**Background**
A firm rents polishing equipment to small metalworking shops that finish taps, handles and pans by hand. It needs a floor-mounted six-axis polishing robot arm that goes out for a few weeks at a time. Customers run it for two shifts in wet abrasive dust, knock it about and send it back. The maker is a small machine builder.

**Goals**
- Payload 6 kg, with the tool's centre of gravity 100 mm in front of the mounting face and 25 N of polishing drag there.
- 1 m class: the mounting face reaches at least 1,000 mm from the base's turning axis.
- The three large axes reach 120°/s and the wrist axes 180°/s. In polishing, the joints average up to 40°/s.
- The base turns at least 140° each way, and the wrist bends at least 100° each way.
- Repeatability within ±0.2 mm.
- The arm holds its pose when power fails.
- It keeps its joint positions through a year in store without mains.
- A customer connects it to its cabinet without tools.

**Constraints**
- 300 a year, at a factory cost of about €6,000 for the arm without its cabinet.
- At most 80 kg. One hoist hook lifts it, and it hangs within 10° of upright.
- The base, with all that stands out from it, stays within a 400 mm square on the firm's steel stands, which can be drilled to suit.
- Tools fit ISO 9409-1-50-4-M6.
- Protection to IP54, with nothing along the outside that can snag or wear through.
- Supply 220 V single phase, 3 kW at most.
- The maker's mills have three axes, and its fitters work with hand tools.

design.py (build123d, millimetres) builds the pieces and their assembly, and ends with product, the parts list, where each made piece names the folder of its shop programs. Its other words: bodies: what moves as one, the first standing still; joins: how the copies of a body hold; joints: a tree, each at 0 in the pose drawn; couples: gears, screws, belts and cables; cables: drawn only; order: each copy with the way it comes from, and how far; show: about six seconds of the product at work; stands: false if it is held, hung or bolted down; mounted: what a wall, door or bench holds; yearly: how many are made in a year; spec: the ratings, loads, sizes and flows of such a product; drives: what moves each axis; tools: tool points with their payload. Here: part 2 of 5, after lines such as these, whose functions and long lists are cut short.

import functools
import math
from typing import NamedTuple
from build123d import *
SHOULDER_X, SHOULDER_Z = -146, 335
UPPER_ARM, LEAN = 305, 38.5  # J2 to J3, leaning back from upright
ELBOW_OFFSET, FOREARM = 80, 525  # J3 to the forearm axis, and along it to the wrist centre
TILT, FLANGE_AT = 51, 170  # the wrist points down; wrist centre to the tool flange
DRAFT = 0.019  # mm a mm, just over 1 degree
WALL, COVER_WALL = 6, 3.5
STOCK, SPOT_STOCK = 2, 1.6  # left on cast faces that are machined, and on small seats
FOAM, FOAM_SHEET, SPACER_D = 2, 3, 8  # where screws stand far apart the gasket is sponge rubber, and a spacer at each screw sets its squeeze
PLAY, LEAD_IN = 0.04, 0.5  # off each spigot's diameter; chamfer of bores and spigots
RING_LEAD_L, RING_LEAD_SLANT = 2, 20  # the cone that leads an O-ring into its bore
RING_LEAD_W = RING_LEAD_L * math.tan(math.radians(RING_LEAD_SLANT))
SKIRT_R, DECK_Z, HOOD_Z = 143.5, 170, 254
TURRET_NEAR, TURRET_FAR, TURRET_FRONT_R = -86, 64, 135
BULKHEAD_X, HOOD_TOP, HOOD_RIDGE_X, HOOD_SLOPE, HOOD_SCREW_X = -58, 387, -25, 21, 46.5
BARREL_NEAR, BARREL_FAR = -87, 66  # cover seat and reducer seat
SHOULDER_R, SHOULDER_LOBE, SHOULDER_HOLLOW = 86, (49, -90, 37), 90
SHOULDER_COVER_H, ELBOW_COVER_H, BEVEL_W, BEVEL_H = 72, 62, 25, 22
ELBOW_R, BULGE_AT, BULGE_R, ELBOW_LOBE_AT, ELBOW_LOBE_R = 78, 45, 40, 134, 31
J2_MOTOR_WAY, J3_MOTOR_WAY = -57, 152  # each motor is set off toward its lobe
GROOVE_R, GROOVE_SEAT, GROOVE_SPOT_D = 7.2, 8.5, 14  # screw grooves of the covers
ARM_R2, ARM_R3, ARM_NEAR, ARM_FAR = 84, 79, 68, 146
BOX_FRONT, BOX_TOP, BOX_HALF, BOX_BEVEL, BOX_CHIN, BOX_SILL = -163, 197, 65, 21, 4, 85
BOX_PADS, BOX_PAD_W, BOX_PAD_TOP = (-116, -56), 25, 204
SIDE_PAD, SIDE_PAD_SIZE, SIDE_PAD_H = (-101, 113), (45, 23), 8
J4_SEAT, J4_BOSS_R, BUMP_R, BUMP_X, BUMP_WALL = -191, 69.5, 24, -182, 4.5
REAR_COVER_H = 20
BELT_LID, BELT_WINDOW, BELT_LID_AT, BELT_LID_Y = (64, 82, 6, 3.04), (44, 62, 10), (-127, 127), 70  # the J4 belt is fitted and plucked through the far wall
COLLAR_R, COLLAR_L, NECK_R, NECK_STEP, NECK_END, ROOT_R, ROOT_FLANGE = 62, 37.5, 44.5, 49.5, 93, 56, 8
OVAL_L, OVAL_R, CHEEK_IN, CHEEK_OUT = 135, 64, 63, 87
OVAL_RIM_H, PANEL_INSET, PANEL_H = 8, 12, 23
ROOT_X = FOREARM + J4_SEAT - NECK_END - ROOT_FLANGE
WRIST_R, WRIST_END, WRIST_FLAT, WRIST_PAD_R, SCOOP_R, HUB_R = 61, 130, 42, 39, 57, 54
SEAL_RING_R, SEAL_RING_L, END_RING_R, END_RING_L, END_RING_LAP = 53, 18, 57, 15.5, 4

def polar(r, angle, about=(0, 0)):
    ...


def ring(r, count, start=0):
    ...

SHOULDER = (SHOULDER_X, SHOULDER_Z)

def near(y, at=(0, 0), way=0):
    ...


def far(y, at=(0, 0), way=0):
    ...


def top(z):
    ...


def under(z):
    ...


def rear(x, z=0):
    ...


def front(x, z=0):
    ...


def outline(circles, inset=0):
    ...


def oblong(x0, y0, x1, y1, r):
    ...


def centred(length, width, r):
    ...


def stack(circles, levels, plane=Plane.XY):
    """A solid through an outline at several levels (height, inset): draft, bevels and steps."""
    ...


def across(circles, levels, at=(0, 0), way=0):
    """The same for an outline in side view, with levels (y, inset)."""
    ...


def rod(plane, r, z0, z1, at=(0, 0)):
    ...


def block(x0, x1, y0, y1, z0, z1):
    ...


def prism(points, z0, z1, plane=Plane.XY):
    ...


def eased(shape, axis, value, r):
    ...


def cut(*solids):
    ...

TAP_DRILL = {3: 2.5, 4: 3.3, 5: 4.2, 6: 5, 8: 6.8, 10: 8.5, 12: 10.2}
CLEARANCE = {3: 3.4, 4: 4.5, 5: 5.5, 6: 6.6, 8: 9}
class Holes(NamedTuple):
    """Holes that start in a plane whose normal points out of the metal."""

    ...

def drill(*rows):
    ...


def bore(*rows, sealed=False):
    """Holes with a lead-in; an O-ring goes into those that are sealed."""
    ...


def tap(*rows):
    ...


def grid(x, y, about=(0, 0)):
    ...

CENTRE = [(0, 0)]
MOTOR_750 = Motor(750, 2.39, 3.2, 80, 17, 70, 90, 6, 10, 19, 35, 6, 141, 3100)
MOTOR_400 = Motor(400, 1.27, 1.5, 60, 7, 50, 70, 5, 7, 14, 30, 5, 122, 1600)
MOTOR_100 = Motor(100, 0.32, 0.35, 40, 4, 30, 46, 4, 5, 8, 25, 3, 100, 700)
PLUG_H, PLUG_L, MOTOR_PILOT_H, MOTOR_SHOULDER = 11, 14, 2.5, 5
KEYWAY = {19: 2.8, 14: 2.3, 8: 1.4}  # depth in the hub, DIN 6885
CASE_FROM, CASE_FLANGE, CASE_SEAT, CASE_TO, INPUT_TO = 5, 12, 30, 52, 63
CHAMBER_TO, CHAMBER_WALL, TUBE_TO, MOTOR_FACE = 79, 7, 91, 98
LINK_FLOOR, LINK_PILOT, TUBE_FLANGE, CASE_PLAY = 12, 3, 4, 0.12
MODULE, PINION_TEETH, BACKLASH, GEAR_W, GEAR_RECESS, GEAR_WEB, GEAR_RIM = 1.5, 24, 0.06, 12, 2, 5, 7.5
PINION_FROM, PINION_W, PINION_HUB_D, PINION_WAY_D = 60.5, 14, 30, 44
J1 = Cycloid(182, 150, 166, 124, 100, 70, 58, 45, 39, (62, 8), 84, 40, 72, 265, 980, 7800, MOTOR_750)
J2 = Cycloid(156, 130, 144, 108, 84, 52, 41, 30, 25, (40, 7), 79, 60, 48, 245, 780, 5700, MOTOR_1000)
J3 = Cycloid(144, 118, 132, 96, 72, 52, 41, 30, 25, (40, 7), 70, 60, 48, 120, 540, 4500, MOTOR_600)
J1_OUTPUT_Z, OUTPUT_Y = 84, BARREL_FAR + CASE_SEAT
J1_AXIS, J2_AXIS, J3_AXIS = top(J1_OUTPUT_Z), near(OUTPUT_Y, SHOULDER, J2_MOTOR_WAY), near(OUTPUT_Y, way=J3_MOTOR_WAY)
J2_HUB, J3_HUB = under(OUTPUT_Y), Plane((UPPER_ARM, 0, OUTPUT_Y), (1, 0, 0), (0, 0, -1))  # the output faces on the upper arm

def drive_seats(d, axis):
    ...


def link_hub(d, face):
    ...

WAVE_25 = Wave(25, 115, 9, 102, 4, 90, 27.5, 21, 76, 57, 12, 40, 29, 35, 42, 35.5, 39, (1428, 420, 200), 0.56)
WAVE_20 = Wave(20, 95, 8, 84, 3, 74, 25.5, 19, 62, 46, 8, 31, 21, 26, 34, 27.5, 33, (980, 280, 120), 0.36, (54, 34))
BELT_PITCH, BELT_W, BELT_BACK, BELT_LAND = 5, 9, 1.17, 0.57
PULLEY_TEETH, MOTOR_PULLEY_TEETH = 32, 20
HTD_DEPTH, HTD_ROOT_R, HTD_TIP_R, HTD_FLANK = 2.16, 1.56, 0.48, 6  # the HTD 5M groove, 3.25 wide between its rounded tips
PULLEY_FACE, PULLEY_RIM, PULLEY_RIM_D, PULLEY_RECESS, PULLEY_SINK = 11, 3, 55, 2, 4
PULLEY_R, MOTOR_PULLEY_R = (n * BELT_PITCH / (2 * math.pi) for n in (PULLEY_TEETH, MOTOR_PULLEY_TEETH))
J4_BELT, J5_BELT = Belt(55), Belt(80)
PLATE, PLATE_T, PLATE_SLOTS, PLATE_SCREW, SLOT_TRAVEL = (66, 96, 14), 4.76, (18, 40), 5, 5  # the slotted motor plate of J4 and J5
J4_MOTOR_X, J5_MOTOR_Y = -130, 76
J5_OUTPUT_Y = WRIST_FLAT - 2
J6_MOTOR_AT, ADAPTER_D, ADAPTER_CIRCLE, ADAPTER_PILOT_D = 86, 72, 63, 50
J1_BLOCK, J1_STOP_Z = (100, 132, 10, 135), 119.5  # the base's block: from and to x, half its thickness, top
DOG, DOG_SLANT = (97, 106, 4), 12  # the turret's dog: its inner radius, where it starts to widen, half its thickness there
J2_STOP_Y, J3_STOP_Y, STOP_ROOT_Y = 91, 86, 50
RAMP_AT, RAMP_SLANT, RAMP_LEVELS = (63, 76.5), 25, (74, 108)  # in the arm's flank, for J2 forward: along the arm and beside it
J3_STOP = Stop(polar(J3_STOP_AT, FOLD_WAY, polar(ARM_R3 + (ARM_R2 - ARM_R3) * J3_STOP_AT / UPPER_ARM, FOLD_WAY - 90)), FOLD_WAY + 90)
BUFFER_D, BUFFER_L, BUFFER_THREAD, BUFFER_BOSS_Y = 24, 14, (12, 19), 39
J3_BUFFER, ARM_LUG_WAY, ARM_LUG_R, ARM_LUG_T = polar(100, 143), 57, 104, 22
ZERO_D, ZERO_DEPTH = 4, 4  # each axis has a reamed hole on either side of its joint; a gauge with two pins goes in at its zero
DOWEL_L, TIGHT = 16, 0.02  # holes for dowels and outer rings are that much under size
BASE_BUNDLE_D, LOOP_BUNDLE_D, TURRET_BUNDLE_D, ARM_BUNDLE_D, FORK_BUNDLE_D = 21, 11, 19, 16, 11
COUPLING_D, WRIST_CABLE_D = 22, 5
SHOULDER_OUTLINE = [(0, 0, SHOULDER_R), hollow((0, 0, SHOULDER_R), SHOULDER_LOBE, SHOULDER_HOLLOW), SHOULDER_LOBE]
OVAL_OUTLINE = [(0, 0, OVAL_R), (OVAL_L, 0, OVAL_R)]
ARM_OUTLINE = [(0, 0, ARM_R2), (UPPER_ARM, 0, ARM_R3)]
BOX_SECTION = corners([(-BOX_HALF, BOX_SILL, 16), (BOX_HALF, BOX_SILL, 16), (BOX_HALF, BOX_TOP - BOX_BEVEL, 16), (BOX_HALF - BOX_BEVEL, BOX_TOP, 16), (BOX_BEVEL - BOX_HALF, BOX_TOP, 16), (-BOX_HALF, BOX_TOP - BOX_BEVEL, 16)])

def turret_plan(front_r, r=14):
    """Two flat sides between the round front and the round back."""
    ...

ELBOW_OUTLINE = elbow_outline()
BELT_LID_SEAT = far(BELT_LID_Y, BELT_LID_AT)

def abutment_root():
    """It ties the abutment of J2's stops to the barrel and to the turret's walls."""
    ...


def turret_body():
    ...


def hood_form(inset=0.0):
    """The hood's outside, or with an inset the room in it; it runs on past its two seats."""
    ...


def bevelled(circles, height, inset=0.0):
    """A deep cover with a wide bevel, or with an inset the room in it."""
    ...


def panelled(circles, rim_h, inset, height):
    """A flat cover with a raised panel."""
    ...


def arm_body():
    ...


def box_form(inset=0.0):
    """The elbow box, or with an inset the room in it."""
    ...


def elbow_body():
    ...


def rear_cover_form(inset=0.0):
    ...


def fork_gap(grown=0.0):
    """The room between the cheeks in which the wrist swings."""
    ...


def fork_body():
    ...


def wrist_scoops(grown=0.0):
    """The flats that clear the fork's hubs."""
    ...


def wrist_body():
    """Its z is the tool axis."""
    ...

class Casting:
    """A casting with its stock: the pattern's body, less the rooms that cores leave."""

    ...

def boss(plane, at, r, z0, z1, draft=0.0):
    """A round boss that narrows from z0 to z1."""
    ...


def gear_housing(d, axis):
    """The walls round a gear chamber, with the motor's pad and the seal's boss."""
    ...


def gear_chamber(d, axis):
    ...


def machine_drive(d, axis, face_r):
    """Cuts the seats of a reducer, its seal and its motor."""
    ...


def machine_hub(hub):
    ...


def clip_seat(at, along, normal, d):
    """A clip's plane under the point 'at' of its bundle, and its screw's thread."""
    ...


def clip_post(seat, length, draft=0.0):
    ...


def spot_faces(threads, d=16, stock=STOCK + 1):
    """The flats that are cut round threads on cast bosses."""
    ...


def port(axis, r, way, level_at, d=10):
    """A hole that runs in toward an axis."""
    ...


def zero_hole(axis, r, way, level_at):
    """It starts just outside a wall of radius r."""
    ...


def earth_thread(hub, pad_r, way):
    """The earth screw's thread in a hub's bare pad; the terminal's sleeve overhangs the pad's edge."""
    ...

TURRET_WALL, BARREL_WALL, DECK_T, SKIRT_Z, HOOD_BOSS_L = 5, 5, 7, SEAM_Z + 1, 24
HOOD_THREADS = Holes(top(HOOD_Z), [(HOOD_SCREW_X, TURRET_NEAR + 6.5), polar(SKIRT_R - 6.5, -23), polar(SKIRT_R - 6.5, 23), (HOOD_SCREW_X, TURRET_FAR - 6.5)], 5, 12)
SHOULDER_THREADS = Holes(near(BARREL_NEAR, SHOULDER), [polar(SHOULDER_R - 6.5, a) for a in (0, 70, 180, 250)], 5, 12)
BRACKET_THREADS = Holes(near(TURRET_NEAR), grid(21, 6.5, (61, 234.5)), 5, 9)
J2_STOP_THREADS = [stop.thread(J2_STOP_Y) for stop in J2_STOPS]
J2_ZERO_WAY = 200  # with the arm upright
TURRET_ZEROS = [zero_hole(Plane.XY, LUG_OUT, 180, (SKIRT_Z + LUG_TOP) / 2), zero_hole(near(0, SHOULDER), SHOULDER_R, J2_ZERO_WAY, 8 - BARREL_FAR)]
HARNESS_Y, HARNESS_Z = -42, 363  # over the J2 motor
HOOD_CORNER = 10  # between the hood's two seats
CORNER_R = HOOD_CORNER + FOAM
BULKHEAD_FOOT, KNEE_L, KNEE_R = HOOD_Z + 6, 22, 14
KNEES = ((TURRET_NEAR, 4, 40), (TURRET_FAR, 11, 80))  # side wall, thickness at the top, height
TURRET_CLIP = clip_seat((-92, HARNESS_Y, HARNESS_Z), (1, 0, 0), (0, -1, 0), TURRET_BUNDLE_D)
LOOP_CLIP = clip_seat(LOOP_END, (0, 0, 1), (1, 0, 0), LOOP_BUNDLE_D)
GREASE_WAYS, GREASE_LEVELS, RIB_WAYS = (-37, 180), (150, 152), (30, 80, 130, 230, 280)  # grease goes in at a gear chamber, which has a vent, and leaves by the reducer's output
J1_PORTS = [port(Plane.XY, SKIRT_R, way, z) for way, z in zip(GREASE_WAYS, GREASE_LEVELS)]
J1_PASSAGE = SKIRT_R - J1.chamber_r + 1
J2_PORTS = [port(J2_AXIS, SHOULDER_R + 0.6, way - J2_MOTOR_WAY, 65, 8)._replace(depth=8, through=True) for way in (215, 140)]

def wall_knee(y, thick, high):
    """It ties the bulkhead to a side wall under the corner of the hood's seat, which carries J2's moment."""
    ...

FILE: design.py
@functools.cache
def turret_casting():
    """Its rooms are the body's, the J2 motor's, the pocket in the skirt, and the two gear chambers."""
    j1_walls, j2_walls = gear_housing(J1, J1_AXIS), gear_housing(J2, J2_AXIS)
    with BuildPart() as body:
        add(eased(stack(turret_plan(TURRET_FRONT_R, 16), [(DECK_Z + 0.5, TURRET_WALL), (BULKHEAD_FOOT, TURRET_WALL)]), "Z", DECK_Z + 0.5, 3))
        cut(block(-150, BULKHEAD_X - TURRET_WALL, -90, 90, HOOD_Z - 12, 300))
        add(block(SHOULDER_X + 27, BULKHEAD_X - TURRET_WALL, 18, TURRET_FAR - TURRET_WALL - 0.5, HOOD_Z - 20, SHOULDER_Z))
        cut(across(SHOULDER_OUTLINE, [(BARREL_NEAR, -1), (20, -1)], SHOULDER), *j2_walls[:3], *j1_walls[2:])
        cut(*(boss(Plane.XY, spot, 7.5, HOOD_Z - HOOD_BOSS_L, HOOD_Z + 8) for spot in HOOD_THREADS.spots))
        cut(abutment_root(), clip_post(LOOP_CLIP, 14), block(30, 92, TURRET_NEAR, TURRET_NEAR + 16, 218, 250))
        cut(*(wall_knee(*sizes) for sizes in KNEES))
    with BuildPart() as motor_room:
        add(eased(across(SHOULDER_OUTLINE, [(BARREL_NEAR - 4, BARREL_WALL), (OUTPUT_Y - CHAMBER_TO - CHAMBER_WALL - 0.2, BARREL_WALL)], SHOULDER), "Y", OUTPUT_Y - CHAMBER_TO - CHAMBER_WALL - 0.2, 3))
        cut(*j2_walls[2:], clip_post(TURRET_CLIP, 43), *(boss(SHOULDER_THREADS.plane, spot, 7, -22, 6) for spot in SHOULDER_THREADS.spots))
        add(stack(oblong(HARNESS_Y - 22, -15, HARNESS_Y + 16, 15, 10), [(-28, 0), (6, 0)], rear(BULKHEAD_X, HARNESS_Z)))  # the harness's window
    with BuildPart() as pocket:
        add(eased(rod(Plane.XY, SKIRT_R - TURRET_WALL, SKIRT_Z - STOCK - 1, DECK_Z - DECK_T), "Z", DECK_Z - DECK_T, 4))
        over_block, (start, knee, half), out = J1_BLOCK[3] + 4, DOG, SKIRT_R - 3
        cut(*j1_walls[:3], *(Rot(0, 0, way) * block(80, out, -2.5, 2.5, over_block, DECK_Z) for way in RIB_WAYS))
        cut(*(Rot(0, 0, way) * block(80, out, -9, 9, over_block + 1, DECK_Z) for way in GREASE_WAYS))
        flank = [(-start, half), (-knee, half), (-out, half + (out - knee) * math.tan(math.radians(DOG_SLANT)))]
        cut(prism(flank + [(x, -y) for x, y in flank[::-1]], SKIRT_Z + 0.5, over_block + 3), block(-knee, -80, -half, half, J1_OUTPUT_Z + CASE_SEAT + 2, over_block + 3))
    return Casting(turret_body(), body.part, motor_room.part, pocket.part, gear_chamber(J1, J1_AXIS), gear_chamber(J2, J2_AXIS))


def make_turret():
    with BuildPart() as turret:
        add(turret_casting().part)
        cut(block(-170, 170, -170, 170, SKIRT_Z - 5, SKIRT_Z), block(-300, -50, -95, BARREL_NEAR, 190, 440))
        cut(across(oblong(BULKHEAD_X, HOOD_Z, 180, 420, CORNER_R), [(TURRET_NEAR - 2, 0), (TURRET_FAR + 2, 0)]))
        machine_drive(J1, J1_AXIS, J1.flange_d / 2 + 4)
        machine_drive(J2, J2_AXIS, SHOULDER_R + 1)
        drill(spot_faces(TURRET_CLIP), *TURRET_ZEROS)
        tap(HOOD_THREADS, SHOULDER_THREADS, BRACKET_THREADS, *J2_STOP_THREADS, TURRET_CLIP, LOOP_CLIP)
        tap(*J1_PORTS, *J2_PORTS)
        drill(*(p._replace(d=TAP_DRILL[10], depth=J1_PASSAGE) for p in J1_PORTS))
    return turret.part


def groove(spot, out, z0, z1, grown=0.0):
    """A screw's groove in a cover's wall, or grown, the wall round it."""
    circles = [(*spot, GROOVE_R), (*polar(20, math.degrees(math.atan2(out[1], out[0])), spot), GROOVE_R + 0.5)]
    return stack(circles, [(z0, -grown), (z1, -grown - (z1 - z0) * 0.02)])


def cover_holes(threads, plane, seat):
    """A cover's spot faces and clearance holes, over the threads that hold it."""
    return Holes(plane.offset(seat + 3), threads.spots, GROOVE_SPOT_D, 3), Holes(plane.offset(seat), threads.spots, CLEARANCE[threads.d], seat, True)


def grooved_casting(outside, inside, spots, ways, z0, seat, z1):
    with BuildPart() as room:
        add(inside)
        cut(*(groove(spot, way, z0 - 10, z1, COVER_WALL) for spot, way in zip(spots, ways)))
    with BuildPart() as cover:
        add(outside)
        cut(*(groove(spot, way, z0 + seat + SPOT_STOCK, z1) for spot, way in zip(spots, ways)))
    return Casting(cover.part, room.part)


# Hood and covers
HOOD_FRONT = BULKHEAD_X + FOAM
HOOD_HOLES = cover_holes(HOOD_THREADS, HOOD_THREADS.plane, GROOVE_SEAT)
SHOULDER_COVER_HOLES = cover_holes(SHOULDER_THREADS, Plane.XY, GROOVE_SEAT)
ELBOW_THREADS = Holes(near(BARREL_NEAR, way=J3_MOTOR_WAY), [polar(ELBOW_R - 5.5, a) for a in (90, 180, 270)], 5, 12)
ELBOW_COVER_HOLES = cover_holes(ELBOW_THREADS, Plane.XY, GROOVE_SEAT)
REAR_THREADS, REAR_SEAT = Holes(rear(0), grid(BOX_HALF - 6.5, 33, (0, 133)), 5, 12), 4.5
REAR_COVER_HOLES = cover_holes(REAR_THREADS, Plane.XY, REAR_SEAT)


@functools.cache
def hood_casting():
    ways = [(0, -1), *HOOD_THREADS.spots[1:3], (0, 1)]
    return grooved_casting(hood_form(), hood_form(COVER_WALL), HOOD_THREADS.spots, ways, HOOD_Z, GROOVE_SEAT, HOOD_TOP + 5)


def hood_seats(grown=0.0):
    """All that lies above the hood's sole and behind its mouth."""
    return across(oblong(HOOD_FRONT, HOOD_Z, 180, 420, HOOD_CORNER), [(-100, -grown), (100, -grown)])


def make_turret_hood():
    with BuildPart() as hood:
        add(hood_casting().part)
        add(hood_seats(), mode=Mode.INTERSECT)
        drill(*HOOD_HOLES)
    return hood.part


def faced(casting, holes):
    """A cover, faced on z = 0 and drilled."""
    with BuildPart() as cover:
        add(casting.part)
        split(bisect_by=Plane.XY)
        drill(*holes)
    return cover.part


@functools.cache
def shoulder_cover_casting():
    outside, inside = (bevelled(SHOULDER_OUTLINE, SHOULDER_COVER_H, inset) for inset in (0, COVER_WALL))
    return grooved_casting(outside, inside, SHOULDER_THREADS.spots, SHOULDER_THREADS.spots, 0, GROOVE_SEAT, SHOULDER_COVER_H + 2)


def make_shoulder_cover():
    return faced(shoulder_cover_casting(), SHOULDER_COVER_HOLES)


@functools.cache
def elbow_cover_casting():
    outside, inside = (bevelled(ELBOW_OUTLINE, ELBOW_COVER_H, inset) for inset in (0, COVER_WALL))
    return grooved_casting(outside, inside, ELBOW_THREADS.spots, ELBOW_THREADS.spots, 0, GROOVE_SEAT, ELBOW_COVER_H + 2)


def make_elbow_cover():
    return faced(elbow_cover_casting(), ELBOW_COVER_HOLES)


@functools.cache
def rear_cover_casting():
    ways = [(y, 0) for y, z in REAR_THREADS.spots]
    return grooved_casting(rear_cover_form(), rear_cover_form(COVER_WALL), REAR_THREADS.spots, ways, 0, REAR_SEAT, REAR_COVER_H + 2)


def make_elbow_rear_cover():
    return faced(rear_cover_casting(), REAR_COVER_HOLES)


# Upper arm
ARM_HUBS = (link_hub(J2, J2_HUB), link_hub(J3, J3_HUB))
ARM_PAD_R, ARM_RUN, ARM_RIM_H, ARM_COVER_H = 53, 134, 5.5, 13  # pad under the screw heads; the harness's level
ARM_DECK, ARM_WINDOWS, ARM_WINDOW_D = (114, 119), [(120, 24), (185, -24)], 34  # between its hubs the arm is a closed box, whose core leaves by two windows
ARM_TOP_OUTLINE = [(x, y, r - (ARM_FAR - ARM_NEAR) * DRAFT) for x, y, r in ARM_OUTLINE]
ARM_THREADS = Holes(
    top(ARM_FAR),
    [polar(ARM_R2 - 8, a) for a in (95, 150, 210, 265)] + [polar(ARM_R3 - 8, a, (UPPER_ARM, 0)) for a in (-85, -30, 30, 85)]
    + [(x, way * (ARM_R2 - 8 + (ARM_R3 - ARM_R2) * x / UPPER_ARM)) for x in (100, 205) for way in (1, -1)],
    4, 10,
)
ARM_CLIPS = [clip_seat((x, 0, ARM_RUN), (way, 0, 0), (0, 0, 1), ARM_BUNDLE_D) for x, way in ((112, 1), (193, -1))]
ARM_EARTH = earth_thread(ARM_HUBS[0], ARM_PAD_R, 22.5)
J3_ZERO_WAY = 62  # on the elbow, with the arm upright and the forearm level
ARM_ZEROS = [zero_hole(Plane((x, 0, 0)), r - 0.6, 90 - way, OUTPUT_Y + 4) for (x, y, r), way in zip(ARM_OUTLINE, (J2_ZERO_WAY, J3_ZERO_WAY))]
PANEL_SEAT = 3.5


def panel_holes(threads, rim_h):
    return Holes(top(rim_h + 1), threads.spots, 7.5, rim_h + 1 - PANEL_SEAT), Holes(top(PANEL_SEAT), threads.spots, CLEARANCE[4], PANEL_SEAT, True)


ARM_COVER_HOLES = panel_holes(ARM_THREADS, ARM_RIM_H)


def ramp_pocket(wall=0.0):
    """The pocket in the arm's flank whose ramp meets J2's forward stop, or with a wall the metal round it."""
    ramp = Plane((RAMP_AT[0], -RAMP_AT[1], 0), (*polar(1, -RAMP_SLANT), 0), (0, 0, 1))
    return ramp * block(-75, 40, -40, wall, RAMP_LEVELS[0] - wall, RAMP_LEVELS[1] + wall) - rod(Plane.XY, ARM_R2 + 0.2 - wall, 0, ARM_FAR)


@functools.cache
def arm_casting():
    """Its rooms are the box between the hubs, the ramp's pocket, and the two reducers'."""
    floor, hub_top, brim = ARM_NEAR + WALL - 1, OUTPUT_Y + 9, ARM_FAR + STOCK + 1
    posts = [boss(Plane.XY, spot, 6, hub_top - 1, ARM_FAR + 5, 0.03) for spot in ARM_THREADS.spots]
    with BuildPart() as trough:
        add(eased(stack(ARM_OUTLINE, [(ARM_DECK[1], WALL + 1.3), (brim, WALL + 0.7)]), "Z", ARM_DECK[1], 3))
        for x, y, r in ARM_OUTLINE:
            add(eased(stack([(x, y, r)], [(hub_top, WALL + 2.2), (ARM_DECK[1] + 8, WALL + 1.7)]), "Z", hub_top, 3))
            cut(boss(Plane.XY, (x, y), ARM_PAD_R, hub_top - 1, OUTPUT_Y + LINK_FLOOR + STOCK, 0.3))
        cut(*posts, *(clip_post(seat, 6, 0.03) for seat in ARM_CLIPS))
    with BuildPart() as box:
        add(eased(eased(stack(ARM_OUTLINE, [(floor, WALL - 0.5), (ARM_DECK[0], WALL + 0.3)]), "Z", floor, 4), "Z", ARM_DECK[0], 4))
        cut(*(rod(Plane.XY, r + 0.5, floor - 1, brim, (x, y)) for x, y, r in ARM_OUTLINE), ramp_pocket(WALL + 1))
        cut(*(clip_post(seat, 14) for seat in ARM_CLIPS))
        add([rod(Plane.XY, ARM_WINDOW_D / 2, ARM_DECK[0] - 1, ARM_DECK[1] + 1, spot) for spot in ARM_WINDOWS])
    with BuildPart() as arm:
        add(arm_body())
        cut(trough.part)
    hubs = [boss(face, (0, 0), d.flange_d / 2 - 1.5, OUTPUT_Y - ARM_NEAR + STOCK + 1, LINK_PILOT + STOCK, 0.03) for d, face in ((J2, J2_HUB), (J3, J3_HUB))]
    return Casting(arm.part, box.part, ramp_pocket(), *hubs)


def make_upper_arm():
    with BuildPart() as arm:
        add(arm_casting().part)
        split(bisect_by=top(ARM_FAR), keep=Keep.BOTTOM)
        split(bisect_by=top(ARM_NEAR), keep=Keep.TOP)
        for d, face, hub in zip((J2, J3), (J2_HUB, J3_HUB), ARM_HUBS):
            cut(rod(face, d.flange_d / 2 + 1, LINK_PILOT, OUTPUT_Y - ARM_NEAR + 1), rod(face, ARM_PAD_R + 3, -LINK_FLOOR - 4, -LINK_FLOOR))
            machine_hub(hub)
        drill(*(spot_faces(seat) for seat in ARM_CLIPS), *ARM_ZEROS)
        tap(ARM_THREADS, ARM_EARTH, *ARM_CLIPS, *(hub.outlet for hub in ARM_HUBS))
    return arm.part


def panelled_casting(circles, rim_h, height):
    room = eased(stack(circles, [(-STOCK - 1, PANEL_INSET + 3.6), (height - COVER_WALL, PANEL_INSET + 5)]), "Z", height - COVER_WALL, 3)
    return Casting(panelled(circles, rim_h, PANEL_INSET, height), room)


@functools.cache
def arm_cover_casting():
    return panelled_casting(ARM_TOP_OUTLINE, ARM_RIM_H, ARM_COVER_H)


def make_arm_cover():
    return faced(arm_cover_casting(), ARM_COVER_HOLES)


# Elbow housing
J3_SEATS = drive_seats(J3, J3_AXIS)
J4_AXIS = front(J4_SEAT, ELBOW_OFFSET)
J4_MOTOR_Z = ELBOW_OFFSET + J4_BELT.apart
J4_PILOT = Holes(J4_AXIS, CENTRE, WAVE_25.body_d, 18)
J4_THREADS = Holes(J4_AXIS, ring(WAVE_25.circle / 2, 12, 15), 4, 10)
J4_PLATE_THREADS = Holes(rear(J4_MOTOR_X - PLATE_T, J4_MOTOR_Z), grid(*PLATE_SLOTS[::-1]), PLATE_SCREW, 13)
BOX_PAD_THREADS = Holes(top(BOX_PAD_TOP), [(x, y) for x in BOX_PADS for y in (-30, 30)], 6, 8)
SIDE_PAD_THREADS = Holes(near(-BOX_HALF - SIDE_PAD_H, SIDE_PAD), [(-12.5, 0), (12.5, 0)], 5, 8)
J3_BUFFER_THREAD = Holes(far(BARREL_FAR, J3_BUFFER), CENTRE, *BUFFER_THREAD)
J3_PORTS = [port(J3_AXIS, ELBOW_R + 1.2, way, 65, 8)._replace(depth=10, through=True) for way in (180, 270)]
J3_STOP_THREAD = J3_STOP.thread(J3_STOP_Y)
ELBOW_ZERO = zero_hole(near(0), ELBOW_R + 0.3, J3_ZERO_WAY, 10 - BARREL_FAR)
BELT_LID_THREADS = Holes(BELT_LID_SEAT, grid(BELT_LID[0] / 2 - 6, BELT_LID[1] / 2 - 6), 4, 7)  # blind, against water
LIFT_THREAD = Holes(top(BOX_PAD_TOP), [(BOX_PADS[0], 12)], 8, 16, True)  # for a DIN 580 M8 eye, from which the robot hangs within 5 degrees of upright in its travelling pose, as drawn; a plug closes it in service
COUPLINGS, COUPLING_ENDS = {"power": (-88, -14), "encoder": (-74, 14)}, (-12, 10, 26)  # x and y; the wrist's cables part here, so that the J4 belt can be changed
ELBOW_CLIPS = [clip_seat((x, y, ELBOW_OFFSET), (1, 0, 0), (0, -1, 0), COUPLING_D) for x, y in COUPLINGS.values()]
ELBOW_RUN, ELBOW_RISE = Vector(0, -36, 0), Vector(10, 0, 48)  # where the harness turns off the J3 axis, and its way up beside the motor
J3_CLIP = clip_seat(ELBOW_RUN + ELBOW_RISE * 0.6, ELBOW_RISE, (0, -1, 0), ARM_BUNDLE_D)  # it keeps J3's twist off the plugs in the elbow


@functools.cache
def elbow_casting():
    """Its rooms are the box's with the J3 motor's, and the gear chamber."""
    walls, floor = gear_housing(J3, J3_AXIS), OUTPUT_Y - CHAMBER_TO - CHAMBER_WALL - 0.2
    with BuildPart() as room:
        add(box_form(WALL))
        cut(block(-8, 80, -80, 80, -80, BOX_TOP - WALL - 2), block(STOCK + 2, 80, -80, 80, -80, 220))  # the roof keeps its thickness up to the rim
        add(stack(BOX_SECTION, [(-14, WALL + 0.5), (STOCK + 3, WALL + 0.5)], rear(0)))
        add(rod(J4_AXIS, BOX_HALF - WALL - 1, J4_SEAT - BOX_FRONT - 12, -16))
        add(rod(J4_AXIS, WAVE_25.body_d / 2 - STOCK, -17, STOCK + 1))
        flared = [(BUMP_X + 5, BUMP_WALL), (BOX_FRONT, BUMP_WALL), (BOX_FRONT + WALL, 0), (BOX_FRONT + 12, 0)]  # it clears the motor's pulley at the top of its slots
        add(stack([(0, 40, BUMP_R), (0, J4_BELT.apart, BUMP_R)], flared, rear(0, ELBOW_OFFSET)) - rod(J4_AXIS, J4_BOSS_R - 6, -16.5, 0))
        cut(*walls[:2], boss(far(0, J3_BUFFER), (0, 0), BUFFER_D / 2, BUFFER_BOSS_Y, BARREL_FAR))
        add(across(ELBOW_OUTLINE, [(BARREL_NEAR - 4, BARREL_WALL), (floor, BARREL_WALL)], way=J3_MOTOR_WAY))
        add(stack(centred(*BELT_WINDOW), [(BOX_HALF - WALL - 3 - BELT_LID_Y, 0), (SPOT_STOCK + 1, 0)], BELT_LID_SEAT))
        cut(*(clip_post(seat, BOX_HALF - seat.plane.origin.Y) for seat in ELBOW_CLIPS), boss(LIFT_THREAD.plane, LIFT_THREAD.spots[0], 9, -2, -LIFT_THREAD.depth, 0.1))
        cut(*walls[2:], clip_post(J3_CLIP, 37, 0.03), *(boss(ELBOW_THREADS.plane, spot, 7, -22, 6) for spot in ELBOW_THREADS.spots))
        cut(*(boss(REAR_THREADS.plane, spot, 7, -22, 8) for spot in REAR_THREADS.spots))
        cut(*(boss(J4_PLATE_THREADS.plane, spot, 6.5, -27, SPOT_STOCK) for spot in J4_PLATE_THREADS.spots))
    return Casting(elbow_body(), room.part, gear_chamber(J3, J3_AXIS))


def make_elbow_housing():
    with BuildPart() as elbow:
        add(elbow_casting().part)
        cut(block(-200, 100, -95, BARREL_NEAR, -100, 120), block(-200, 100, BARREL_FAR, BARREL_FAR + 4, -100, 8), rod(J4_AXIS, J4_BOSS_R + 3, 0, 5))
        cut(block(0, 6, -75, 75, BOX_SILL - 0.5, BOX_TOP + 5), rod(far(0, J3_BUFFER), 12.5, BARREL_FAR, BARREL_FAR + 4))
        cut(stack(centred(*BELT_LID[:3]), [(0, -2), (STOCK, -2)], BELT_LID_SEAT))
        split(bisect_by=top(BOX_PAD_TOP), keep=Keep.BOTTOM)
        machine_drive(J3, J3_AXIS, ELBOW_R + 2)
        bore(J4_PILOT, sealed=True)
        drill(spot_faces(J4_PLATE_THREADS), *(spot_faces(seat, 14) for seat in ELBOW_CLIPS), spot_faces(J3_CLIP), ELBOW_ZERO)
        tap(J4_THREADS, J4_PLATE_THREADS, ELBOW_THREADS, REAR_THREADS, BOX_PAD_THREADS, SIDE_PAD_THREADS, BELT_LID_THREADS, LIFT_THREAD)
        tap(J3_BUFFER_THREAD, J3_STOP_THREAD, *J3_PORTS, *ELBOW_CLIPS, J3_CLIP)
    return elbow.part


# Forearm fork
CHEEK_WALL, HUB_IN, BEARING_SEAT_Y, CHEEK_RUN, CHEEK_WINDOW = 5, WRIST_FLAT + 2, -60, -86, (102, -33, 179, 33, 8)
J5_AXIS = near(J5_OUTPUT_Y + WAVE_20.out_z)
J5_SEAT_Y = J5_AXIS.origin.Y - WAVE_20.flange_t
OVAL_SPOTS = [(6.5 - OVAL_R, 0), (OVAL_L + OVAL_R - 6.5, 0), *grid(51, OVAL_R - 6.5, (OVAL_L / 2, 0))]
OVAL_THREADS = [Holes(plane, OVAL_SPOTS, 4, 10) for plane in (near(-CHEEK_OUT), far(CHEEK_OUT))]
OVAL_COVER_HOLES = panel_holes(OVAL_THREADS[0], OVAL_RIM_H)
CHEEK_RECESS_D = WAVE_20.flange_d + 1.5
CHEEK_BORES = [Holes(near(BEARING_SEAT_Y), CENTRE, WAVE_20.body_d, -BEARING_SEAT_Y - HUB_IN + 1), Holes(far(J5_SEAT_Y), CENTRE, WAVE_20.body_d, J5_SEAT_Y - HUB_IN + 1)]
CHEEK_THREADS = [
    Holes(CHEEK_BORES[0].plane, ring(WAVE_20.circle / 2, 6, 15), 3, 7),
    Holes(CHEEK_BORES[1].plane, ring(WAVE_20.circle / 2, 12, 15), 3, J5_SEAT_Y - HUB_IN, True),  # thread lock seals them
]
J5_PLATE_THREADS = Holes(far(J5_MOTOR_Y, (J5_BELT.apart, 0)), grid(*PLATE_SLOTS), PLATE_SCREW, 11)
J5_ZERO_WAY = -45  # with the wrist straight
FORK_ZERO = zero_hole(near(0), HUB_R, J5_ZERO_WAY, HUB_IN + 7)
ROOT_BORE = Holes(rear(ROOT_X), CENTRE, 84, 21)
ROOT_THREADS = Holes(rear(ROOT_X), ring(50, 6, 90), 6, 14)
ROOT_DOWELS = Holes(rear(ROOT_X), [polar(50, a) for a in (70, -70)], 5 - TIGHT, 8)
FORK_CLIP = clip_seat((90, CHEEK_RUN, 0), (1, 0, 0), (0, -1, 0), FORK_BUNDLE_D)

@functools.cache
def fork_casting():
    """Its rooms are the wrist's gap, the motor's room, and the pockets of the two cheeks."""
    with BuildPart() as gap:
        add(fork_gap())
        cut(*(boss(plane, (0, 0), HUB_R, CHEEK_IN + 1, HUB_IN) for plane in (near(0), far(0))))
        add(rod(far(0), WAVE_20.body_d / 2 - STOCK, -CHEEK_IN - 9, CHEEK_IN + 9))
    with BuildPart() as room:
        add(across(OVAL_OUTLINE, [(-CHEEK_IN, CHEEK_WALL), (CHEEK_IN, CHEEK_WALL)]))
        cut(fork_gap(WALL))
        add(rod(rear(0), ROOT_R - 6.5, OVAL_L + 20, ROOT_X - ROOT_BORE.depth + 1))
        add(rod(rear(0), ROOT_BORE.d / 2 - STOCK, OVAL_L + 30, ROOT_X + STOCK + 1))
        add(across(oblong(*CHEEK_WINDOW), [(-CHEEK_IN - 9, 0), (CHEEK_IN + 9, 0)]))
        cut(*(boss(J5_PLATE_THREADS.plane, spot, 6, -17, 0) for spot in J5_PLATE_THREADS.spots))
    pockets = []
    for plane, seat, posts in ((near(0), -BEARING_SEAT_Y, [clip_post(FORK_CLIP, 14, 0.03)]), (far(0), J5_SEAT_Y, [boss(J5_PLATE_THREADS.plane, s, 6, -12, SPOT_STOCK, 0.03) for s in J5_PLATE_THREADS.spots])):
        with BuildPart() as pocket:
            add(stack(OVAL_OUTLINE, [(CHEEK_IN + WALL, CHEEK_WALL + 0.6), (CHEEK_OUT + STOCK + 1, CHEEK_WALL)], plane))
            cut(*posts, *(boss(plane, spot, 5.5, CHEEK_IN, CHEEK_OUT + 5, 0.03) for spot in OVAL_SPOTS))
            add(boss(plane, (0, 0), CHEEK_RECESS_D / 2 - STOCK, CHEEK_IN + WALL + 1, seat + STOCK, 0.03))
        pockets.append(pocket.part)
    return Casting(fork_body(), gap.part, room.part, *pockets)


def make_forearm_fork():
    with BuildPart() as fork:
        add(fork_casting().part)
        cut(block(-80, 220, CHEEK_OUT, 95, -80, 80), block(-80, 220, -95, -CHEEK_OUT, -80, 80), block(ROOT_X, ROOT_X + 5, -70, 70, -70, 70))
        cut(*(rod(h.plane, CHEEK_RECESS_D / 2, 0, 20) for h in CHEEK_BORES))
        bore(*CHEEK_BORES, ROOT_BORE, sealed=True)
        drill(ROOT_DOWELS, spot_faces(J5_PLATE_THREADS), spot_faces(FORK_CLIP), FORK_ZERO)
        tap(*OVAL_THREADS, *CHEEK_THREADS, J5_PLATE_THREADS, ROOT_THREADS, FORK_CLIP)
    return fork.part


@functools.cache
def oval_cover_casting():
    return panelled_casting(OVAL_OUTLINE, OVAL_RIM_H, PANEL_H)


def make_oval_cover():
    return faced(oval_cover_casting(), OVAL_COVER_HOLES)


# Wrist body
WRIST_IN = 32  # inner faces of its two flats
J6_AXIS = top(WRIST_END)
J6_PILOT = Holes(J6_AXIS, CENTRE, WAVE_20.body_d, 17)
J6_THREADS = Holes(J6_AXIS, ring(WAVE_20.circle / 2, 12, 15), 3, 9)
J5_OUTPUT_PILOT = Holes(far(WRIST_FLAT), CENTRE, WAVE_20.out_d, WRIST_FLAT - J5_OUTPUT_Y)
J5_OUTPUT_HOLES = Holes(far(J5_OUTPUT_Y), ring(WAVE_20.out_circle / 2, 8), CLEARANCE[4], J5_OUTPUT_Y - WRIST_IN, True)
TRUNNION_BORE = Holes(near(-WRIST_FLAT), CENTRE, 55, WRIST_FLAT - WRIST_IN + 1)
TRUNNION_THREADS = Holes(near(-WRIST_FLAT), ring(31.75, 6), 3, 6)  # blind, against water
WRIST_PORT = port(Plane.XY, WRIST_R, 190, 84, 8)._replace(depth=WALL + 0.3, through=True)
WRIST_ZERO = zero_hole(near(0), WRIST_R - 2, 270 + J5_ZERO_WAY, (WRIST_IN + WRIST_FLAT - 1) / 2)


@functools.cache
def wrist_casting():
    with BuildPart() as room:
        add(eased(rod(Plane.XY, WRIST_R - WALL, 5, WRIST_END - J6_PILOT.depth + 1), "Z", WRIST_END - J6_PILOT.depth + 1, 4))
        add(across([(0, 0, WRIST_R - WALL - 1.5)], [(-WRIST_FLAT, 0), (WRIST_FLAT, 0)]))
        cut(*wrist_scoops(WALL))
        add(rod(Plane.XY, WAVE_20.body_d / 2 - STOCK, WRIST_END - 30, WRIST_END + STOCK + 1))
        add(rod(near(0), TRUNNION_BORE.d / 2 - STOCK, 0, WRIST_FLAT + STOCK + 1))
        cut(rod(far(0), 30, WRIST_IN - SPOT_STOCK, WRIST_FLAT))
    return Casting(wrist_body(), room.part)


def make_wrist_body():
    with BuildPart() as wrist:
        add(wrist_casting().part)
        cut(rod(J6_AXIS, WRIST_R + 3, 0, 5), *(rod(plane, WRIST_PAD_R + 3, WRIST_FLAT, WRIST_FLAT + 4) for plane in (near(0), far(0))))
        cut(rod(far(0), TRUNNION_BORE.d / 2 - 0.3, WRIST_IN - 3, WRIST_IN))
        bore(J6_PILOT, TRUNNION_BORE, sealed=True)
        bore(J5_OUTPUT_PILOT)
        drill(J5_OUTPUT_HOLES, WRIST_ZERO)
        tap(J6_THREADS, TRUNNION_THREADS, WRIST_PORT)
    return wrist.part


# ---------------------------------------------------------------- turned pieces, as half sections (r, z)
def broken(section, *corners_at, size=LEAD_IN):
    """The section with chamfers at those of its corners."""
    out = []
    for k, p in enumerate(section):
        ways = [(Vector(*q) - Vector(*p)).normalized() * size for q in (section[k - 1], section[(k + 1) % len(section)])]
        out += [(p[0] + w.X, p[1] + w.Y) for w in ways] if k in corners_at else [p]
    return out


def spin(section):
    with BuildSketch(Plane.XZ) as half:
        Polygon(*section, align=None)
    revolve(half.sketch, axis=Axis.Z)


def spigot(d, play=PLAY):
    return (d - play) / 2


O_RING, O_RING_GROOVE = 2, (1.55, 2.8)  # cord; depth and width of its groove
O_RING_STRETCH = 0.02  # the least that a ring is stretched on the root of an outside groove
CASE_RING_AT, WAVE_RINGS_AT = 42, (-7, 12.2)  # levels on the cycloidal and the strain wave reducers


def o_ring_groove(bore_r, z, r):
    deep, wide = O_RING_GROOVE
    return [(r, z - wide / 2), (bore_r - deep, z - wide / 2), (bore_r - deep, z + wide / 2), (r, z + wide / 2)]


def ring_lead(r, z):
    """The mouth of a bore that an O-ring enters from below."""
    return [(r, z + RING_LEAD_L), (r + RING_LEAD_W, z)]


# Collar and neck, from the J4 seat
NECK_SEAL, NECK_FLOOR, NECK_BORE_R, J4_TUBE = (70, 90, 10), 45.5, 38.5, (27, 23, 46, 3, 95)  # tube: outside, bore, flange, its thickness, length
COLLAR_SEAT = 22
COLLAR_SECTION = broken([
    (WAVE_25.flange_d / 2, 0.2), (COLLAR_R, 0.2), (COLLAR_R, COLLAR_L), (NECK_SEAL[1] / 2, COLLAR_L), (NECK_SEAL[1] / 2, COLLAR_L - NECK_SEAL[2] - 0.5),
    (41, COLLAR_L - NECK_SEAL[2] - 0.5), (41, 19), (WAVE_25.body_d / 2 + 0.1, 19), *ring_lead(WAVE_25.body_d / 2 + 0.1, WAVE_25.flange_t), (WAVE_25.flange_d / 2, WAVE_25.flange_t),
], 0, 1, 2, 3)
COLLAR_HOLES = Holes(top(COLLAR_L), J4_THREADS.spots, 7.5, COLLAR_L - COLLAR_SEAT), Holes(top(COLLAR_SEAT), J4_THREADS.spots, CLEARANCE[4], COLLAR_SEAT - WAVE_25.flange_t, True)
J4_STOP_PIN, J4_STOP_WAY, J4_STOP_W = Holes(top(COLLAR_L), [(WAVE_25.circle / 2, 0)], 6 - TIGHT, 12.5), 163, 6.5  # it runs in a groove of the neck
J4_STOP_FLOOR = COLLAR_L + 5
NECK_FACE, NECK_SPIGOT = NECK_END + ROOT_FLANGE, 9
NECK_GROOVE = o_ring_groove(ROOT_BORE.d / 2, NECK_FACE + NECK_SPIGOT / 2, spigot(ROOT_BORE.d))
NECK_SECTION = broken([
    (J4_TUBE[0] / 2 + 0.1, WAVE_25.out_z - 2.5), (spigot(WAVE_25.recess_d), WAVE_25.out_z - 2.5), (spigot(WAVE_25.recess_d), WAVE_25.out_z), (NECK_SEAL[0] / 2, WAVE_25.out_z),
    (NECK_SEAL[0] / 2, COLLAR_L + 0.5), (COLLAR_R, COLLAR_L + 0.5), (COLLAR_R, NECK_STEP), (NECK_R, NECK_STEP), (NECK_R, NECK_END), (ROOT_R, NECK_END), (ROOT_R, NECK_FACE),
    (spigot(ROOT_BORE.d), NECK_FACE), *NECK_GROOVE, (spigot(ROOT_BORE.d), NECK_FACE + NECK_SPIGOT), (NECK_BORE_R, NECK_FACE + NECK_SPIGOT), (NECK_BORE_R, NECK_FLOOR),
    (J4_TUBE[0] / 2 + 0.1, NECK_FLOOR),
], 1, 3, 5, 6, 9, 10, 16, 17, 19)
NECK_HOLES = Holes(top(NECK_FLOOR), ring(WAVE_25.out_circle / 2, WAVE_25.out_screws), CLEARANCE[4], NECK_FLOOR - WAVE_25.out_z, True)
NECK_TUBE_THREADS = Holes(top(NECK_FLOOR), ring(18.5, 3, 60), 3, 7)
NECK_FLANGE_HOLES = Holes(top(NECK_FACE), [(z, y) for y, z in ROOT_THREADS.spots], CLEARANCE[6], ROOT_FLANGE, True)
NECK_DOWEL_HOLES = Holes(top(NECK_FACE), [(z, y) for y, z in ROOT_DOWELS.spots], 5.2, ROOT_FLANGE, True)
COLLAR_ZERO, NECK_ZERO = (zero_hole(Plane.XY, COLLAR_R, 90, COLLAR_L + aside) for aside in (-6, 6))


def make_collar():
    with BuildPart() as collar:
        spin(COLLAR_SECTION)
        drill(*COLLAR_HOLES, J4_STOP_PIN, COLLAR_ZERO)
    return collar.part


def make_neck():
    with BuildPart() as neck:
        spin(NECK_SECTION)
        drill(NECK_HOLES, NECK_FLANGE_HOLES, NECK_DOWEL_HOLES, NECK_ZERO)
        tap(NECK_TUBE_THREADS)
        with BuildSketch(top(COLLAR_L)) as stop_groove:
            SlotArc(Edge.make_circle(J4_STOP_PIN.spots[0][0], start_angle=-J4_STOP_WAY, end_angle=J4_STOP_WAY), J4_STOP_W)
        extrude(stop_groove.sketch, amount=J4_STOP_FLOOR - COLLAR_L, mode=Mode.SUBTRACT)
    return neck.part


SEAL_LEAD, SEAL_LEAD_SLANT = {30: 27.3, 45: 41.6}, 20  # the cone that a shaft enters its lip seal with, DIN 3760


def tube_section(d, inside, flange_d, flange_t, length):
    """A cable tube; its flange seats on z = 0."""
    tip_r = SEAL_LEAD.get(d, d - 2 * LEAD_IN) / 2
    cone = [(d / 2, length - (d / 2 - tip_r) / math.tan(math.radians(SEAL_LEAD_SLANT))), (tip_r, length)]
    return broken([(inside / 2, -flange_t), (flange_d / 2, -flange_t), (flange_d / 2, 0), (d / 2, 0), *cone, (inside / 2, length)], 0, 6)


def drive_tube(d):
    holes = Holes(under(-TUBE_FLANGE), ring(d.hub_circle / 2, 3, 60), CLEARANCE[4], TUBE_FLANGE, True)
    return tube_section(d.tube_d, d.tube_bore, d.hub_d, TUBE_FLANGE, LINK_FLOOR + TUBE_TO), holes


J4_TUBE_SECTION, J4_TUBE_HOLES = tube_section(*J4_TUBE), Holes(under(-J4_TUBE[3]), NECK_TUBE_THREADS.spots, CLEARANCE[3], J4_TUBE[3], True)


def drilled(section, *holes):
    with BuildPart() as piece:
        spin(section)
        drill(*holes)
    return piece.part


def make_j1_cable_tube():
    return drilled(*drive_tube(J1))


def make_arm_cable_tube():
    return drilled(*drive_tube(J2))


def make_j4_cable_tube():
    return drilled(J4_TUBE_SECTION, J4_TUBE_HOLES)


# Gears, module 1.5, 20 degrees
def tooth_gaps(teeth, z0, z1):
    """All that lies outside an involute gear; a tooth stands on x."""
    pitch_r, angle = MODULE * teeth / 2, math.radians(20)
    base_r, tip_r, root_r = pitch_r * math.cos(angle), pitch_r + MODULE, pitch_r - 1.25 * MODULE

    def flank(r):
        a = math.acos(min(base_r / r, 1))
        return math.degrees((math.pi * MODULE / 2 - BACKLASH) / (2 * pitch_r) + math.tan(angle) - angle - math.tan(a) + a)

    start = max(base_r, root_r)
    radii, step, edges = (start, (start + tip_r) / 2, tip_r), 360 / teeth, []
    for k in range(teeth):
        up, down = ([polar(r, k * step + way * flank(r)) for r in radii] for way in (-1, 1))
        root = [polar(root_r, k * step + a) for a in (flank(start), step / 2, step - flank(start))]
        edges += [Edge.make_three_point_arc(*up), Edge.make_three_point_arc(up[2], polar(tip_r, k * step), down[2]), Edge.make_three_point_arc(*down[::-1]), Edge.make_three_point_arc(*root)]
        if start > root_r:
            edges += [Edge.make_line(down[0], root[0]), Edge.make_line(root[2], polar(start, (k + 1) * step - flank(start)))]
    return Solid.extrude(Pos(0, 0, z0) * Face(Wire.make_circle(tip_r + 2), [Wire(edges)]), (0, 0, z1 - z0))


def gear_section(d, more=0.0):
    tip_r, bore_r, rim_r, web = MODULE * (d.teeth / 2 + 1) + more, d.tube_d / 2 + 1, MODULE * d.teeth / 2 - GEAR_RIM, GEAR_RECESS + GEAR_WEB
    return broken([(d.hub_d / 2, 0), (tip_r, 0), (tip_r, GEAR_W), (rim_r, GEAR_W), (rim_r, web), (bore_r, web), (bore_r, GEAR_RECESS), (d.hub_d / 2, GEAR_RECESS)], 0, 4)


def gear_holes(d):
    return Holes(top(GEAR_RECESS + GEAR_WEB), ring(d.hub_circle / 2, 6), CLEARANCE[4], GEAR_WEB, True)


def centre_gear(d):
    with BuildPart() as gear:
        spin(gear_section(d, 1))
        drill(gear_holes(d))
        cut(tooth_gaps(d.teeth, -1, GEAR_W + 1))
    return gear.part


def make_j1_centre_gear():
    return centre_gear(J1)


def make_arm_centre_gear():
    return centre_gear(J2)


PINION_L = MOTOR_FACE - MOTOR_SHOULDER - PINION_FROM


def pinion_section(motor, more=0.0):
    tip_r, r = MODULE * (PINION_TEETH / 2 + 1) + more, motor.shaft / 2
    return broken([(r, 0), (tip_r, 0), (tip_r, PINION_W), (PINION_HUB_D / 2, PINION_W), (PINION_HUB_D / 2, PINION_L), (r, PINION_L)], 4, 5)


def keyway(motor, z0, z1):
    return block(0, motor.shaft / 2 + KEYWAY[motor.shaft], -motor.key / 2, motor.key / 2, z0, z1)


def pinion(motor):
    with BuildPart() as gear:
        spin(pinion_section(motor, 1))
        cut(keyway(motor, 0, PINION_L), tooth_gaps(PINION_TEETH, -1, PINION_W))
    return gear.part


def make_large_pinion():
    return pinion(MOTOR_750)


def make_small_pinion():
    return pinion(MOTOR_400)


# Reducer pulleys, with z = 0 on the reducer's input end
PULLEY_TIP_R, PULLEY_END = PULLEY_R - BELT_LAND, PULLEY_RIM - PULLEY_RECESS + PULLEY_FACE


def pulley_section(w, more=0.0):
    rim, r, bore_r = PULLEY_RIM - PULLEY_RECESS, w.input_d / 2, w.bore / 2
    return [
        (r, -PULLEY_RECESS), (PULLEY_RIM_D / 2, -PULLEY_RECESS), (PULLEY_RIM_D / 2, rim), (PULLEY_TIP_R + more, rim), (PULLEY_TIP_R + more, PULLEY_END),
        (r, PULLEY_END), (r, PULLEY_END - PULLEY_SINK), (bore_r, PULLEY_END - PULLEY_SINK), (bore_r, 0), (r, 0),
    ]


def pulley_holes(w):
    return Holes(top(PULLEY_END - PULLEY_SINK), ring(w.input_circle / 2, 6), CLEARANCE[3], PULLEY_END - PULLEY_SINK, True)


def htd_groove(tip_r, way=0):
    """The circles of one groove: a tip, the root and the other tip."""
    root_at = tip_r - HTD_DEPTH + HTD_ROOT_R
    half = HTD_FLANK + math.degrees(math.asin((HTD_ROOT_R + HTD_TIP_R - root_at * math.sin(math.radians(HTD_FLANK))) / (tip_r - HTD_TIP_R)))
    return [(*polar(tip_r - HTD_TIP_R, way - half), HTD_TIP_R), (*polar(root_at, way), -HTD_ROOT_R), (*polar(tip_r - HTD_TIP_R, way + half), HTD_TIP_R)]


def cut_grooves(tip_r, teeth, z0, z1):
    with BuildSketch(top(z0)) as grooves:
        Circle(tip_r + 2)
        add(Face(outline([c for k in range(teeth) for c in (*htd_groove(tip_r, 360 * k / teeth), (0, 0, tip_r))])), mode=Mode.SUBTRACT)
    extrude(grooves.sketch, amount=z1 - z0, mode=Mode.SUBTRACT)


def pulley(w):
    with BuildPart() as wheel:
        spin(broken(pulley_section(w, 1), 0, size=0.3))
        drill(pulley_holes(w))
        cut_grooves(PULLEY_TIP_R, PULLEY_TEETH, PULLEY_RIM - PULLEY_RECESS, PULLEY_END)
    return wheel.part


def make_j4_pulley():
    return pulley(WAVE_25)


def make_j5_pulley():
    return pulley(WAVE_20)


# Trunnion, from the wrist's flat, and its bearing's housing, from the cheek's seat
BEARING, TRUNNION_T, JOURNAL_AT, HOUSING_T, SEALED_SPIGOT = (40, 52, 7), 5, 11, 6.5, 9
HOUSING_SHOULDER = WRIST_FLAT + JOURNAL_AT + BEARING[2] + 0.5 + BEARING_SEAT_Y
TRUNNION_BORE_D, CLOSE_PLAY, FLOAT = 30, 0.02, 0.03  # the outer ring floats in its seat, as the reducer's crossed rollers locate the wrist
GROMMET_AT, GROMMET_L, GROMMET_HOLES = 8, 10, {"power": (0, -3.5), "encoder": (0, 3.5)}  # it grips the J6 cables in the trunnion


def sealed_spigot(d):
    """A spigot below z = 0, with an O-ring's groove in its middle."""
    r = spigot(d, CLOSE_PLAY)
    return [(r, -SEALED_SPIGOT), *o_ring_groove(d / 2, -SEALED_SPIGOT / 2, r), (r, 0)]


TRUNNION_SECTION = broken([
    (TRUNNION_BORE_D / 2, -SEALED_SPIGOT), *sealed_spigot(TRUNNION_BORE.d), (36, 0), (36, TRUNNION_T), (22, TRUNNION_T), (22, JOURNAL_AT),
    (BEARING[0] / 2 + 0.005, JOURNAL_AT), (BEARING[0] / 2 + 0.005, JOURNAL_AT + BEARING[2] + 0.5), (TRUNNION_BORE_D / 2, JOURNAL_AT + BEARING[2] + 0.5),
], 0, 1, 12, 13)
TRUNNION_HOLES = Holes(top(TRUNNION_T), TRUNNION_THREADS.spots, CLEARANCE[3], TRUNNION_T, True)
HOUSING_SECTION = broken([
    ((BEARING[1] + FLOAT) / 2, -SEALED_SPIGOT), *sealed_spigot(WAVE_20.body_d), (WAVE_20.flange_d / 2, 0), (WAVE_20.flange_d / 2, HOUSING_T), (24, HOUSING_T), (24, HOUSING_SHOULDER), ((BEARING[1] + FLOAT) / 2, HOUSING_SHOULDER),
], 0, 1, 8)
HOUSING_HOLES = Holes(top(HOUSING_T), CHEEK_THREADS[0].spots, CLEARANCE[3], HOUSING_T, True)
JACKING_THREADS = Holes(top(HOUSING_T), ring(WAVE_20.circle / 2, 2, 45), 4, HOUSING_T, True)  # two screws in them draw the housing


def make_trunnion():
    return drilled(TRUNNION_SECTION, TRUNNION_HOLES)


def make_bearing_housing():
    with BuildPart() as housing:
        spin(HOUSING_SECTION)
        drill(HOUSING_HOLES)
        tap(JACKING_THREADS)
    return housing.part


# J6: motor adapter; seal ring, end ring and flange, from the J6 seat
ADAPTER_L = WRIST_END - WAVE_20.depth - J6_MOTOR_AT
ADAPTER_SECTION = broken([
    (MOTOR_100.pilot / 2, 0), (ADAPTER_D / 2, 0), (ADAPTER_D / 2, ADAPTER_L), (spigot(ADAPTER_PILOT_D), ADAPTER_L), (spigot(ADAPTER_PILOT_D), ADAPTER_L + 1.5),
    (19, ADAPTER_L + 1.5), (19, 4), (MOTOR_100.pilot / 2, 4),
], 0, 1, 4)
ADAPTER_HOLES = Holes(under(0), ring(ADAPTER_CIRCLE / 2, 4), CLEARANCE[3], ADAPTER_L, True)
ADAPTER_THREADS = Holes(under(0), ring(MOTOR_100.circle / 2, 4, 45), MOTOR_100.screw, 9)
ADAPTER_RINGS = {"J6 adapter O-ring": (top(ADAPTER_L), 52), "J6 motor O-ring": (under(0), 33)}  # face and inside diameter; inside both circles of screws, they close the reducer's grease room
FLANGE_SEAL, SEAL_RING_SEAT, END_RING_SEAT = (60, 75, 8), 13, 27
SEAL_RING_SECTION = broken([
    (WAVE_20.flange_d / 2, 0.2), (spigot(2 * SEAL_RING_R), 0.2), (spigot(2 * SEAL_RING_R), SEAL_RING_L), (WAVE_20.body_d / 2 + 0.1, SEAL_RING_L), *ring_lead(WAVE_20.body_d / 2 + 0.1, WAVE_20.flange_t), (WAVE_20.flange_d / 2, WAVE_20.flange_t),
], 0, 2, size=0.3)
SEAL_RING_HOLES = Holes(top(SEAL_RING_L), J6_THREADS.spots, 6, SEAL_RING_L - SEAL_RING_SEAT), Holes(top(SEAL_RING_SEAT), J6_THREADS.spots, CLEARANCE[3], SEAL_RING_SEAT - WAVE_20.flange_t, True)
SEAL_RING_THREADS = Holes(top(SEAL_RING_L), ring(WAVE_20.circle / 2, 6), 3, SEAL_RING_L - WAVE_20.flange_t, True)
END_RING_FACE, FLANGE_FACE = SEAL_RING_L + END_RING_L, FLANGE_AT - WRIST_END
FLANGE_D, FLANGE_RECESS, FLANGE_CIRCLE, FLANGE_SEAT = 63, (31.5, 6), 50, 33  # ISO 9409-1-50-4-M6, whose register stands 6.5 free
FLANGE_SEAL_AT, FLANGE_STEP, LABYRINTH = 29, 32, 0.5  # the seal's back; a lip of the end ring reaches under the flange's step, so that grit turns two corners before it meets the dust lip
TRACK_R, TRACK_NOSE = FLANGE_SEAL[0] / 2, 0.6  # the seal's track is induction hardened to 55 HRC and plunge ground; a cone leads it into the lips
TRACK_FROM = WAVE_20.out_z + TRACK_NOSE / math.tan(math.radians(SEAL_LEAD_SLANT))
END_RING_SECTION = broken(broken([
    (SEAL_RING_R, SEAL_RING_L - END_RING_LAP), (END_RING_R, SEAL_RING_L - END_RING_LAP), (END_RING_R, END_RING_FACE), (FLANGE_D / 2 + LABYRINTH, END_RING_FACE),
    (FLANGE_D / 2 + LABYRINTH, FLANGE_STEP - LABYRINTH), (TRACK_R + LABYRINTH, FLANGE_STEP - LABYRINTH), (TRACK_R + LABYRINTH, FLANGE_SEAL_AT),
    (FLANGE_SEAL[1] / 2, FLANGE_SEAL_AT), *ring_lead(FLANGE_SEAL[1] / 2, SEAL_RING_L), (SEAL_RING_R, SEAL_RING_L),
], 0, 3), 2, 3, size=1.2)
END_RING_HOLES = Holes(top(END_RING_FACE), SEAL_RING_THREADS.spots, 6, END_RING_FACE - END_RING_SEAT), Holes(top(END_RING_SEAT), SEAL_RING_THREADS.spots, CLEARANCE[3], END_RING_SEAT - SEAL_RING_L, True)
END_RING_ZERO = Holes(top(END_RING_FACE), [(END_RING_R - 6, 0)], ZERO_D, ZERO_DEPTH)  # its mate is the flange's pin hole
FLANGE_SECTION = broken([
    (0, WAVE_20.out_z - 2.5), (spigot(WAVE_20.recess_d), WAVE_20.out_z - 2.5), (spigot(WAVE_20.recess_d), WAVE_20.out_z), (TRACK_R - TRACK_NOSE, WAVE_20.out_z), (TRACK_R, TRACK_FROM), (TRACK_R, FLANGE_STEP),
    (FLANGE_D / 2, FLANGE_STEP), (FLANGE_D / 2, FLANGE_FACE), (FLANGE_RECESS[0] / 2, FLANGE_FACE), (FLANGE_RECESS[0] / 2, FLANGE_FACE - FLANGE_RECESS[1]), (0, FLANGE_FACE - FLANGE_RECESS[1]),
], 1, 7, 8)
FLANGE_SPOTS = ring(WAVE_20.out_circle / 2, WAVE_20.out_screws, 22.5)
FLANGE_HOLES = Holes(top(FLANGE_FACE), FLANGE_SPOTS, 7.5, FLANGE_FACE - FLANGE_SEAT), Holes(top(FLANGE_SEAT), FLANGE_SPOTS, CLEARANCE[4], FLANGE_SEAT - WAVE_20.out_z, True)
FLANGE_THREADS = Holes(top(FLANGE_FACE), ring(FLANGE_CIRCLE / 2, 4, 45), 6, 10)
FLANGE_PIN = Holes(top(FLANGE_FACE), [(FLANGE_CIRCLE / 2, 0)], 6, 8)
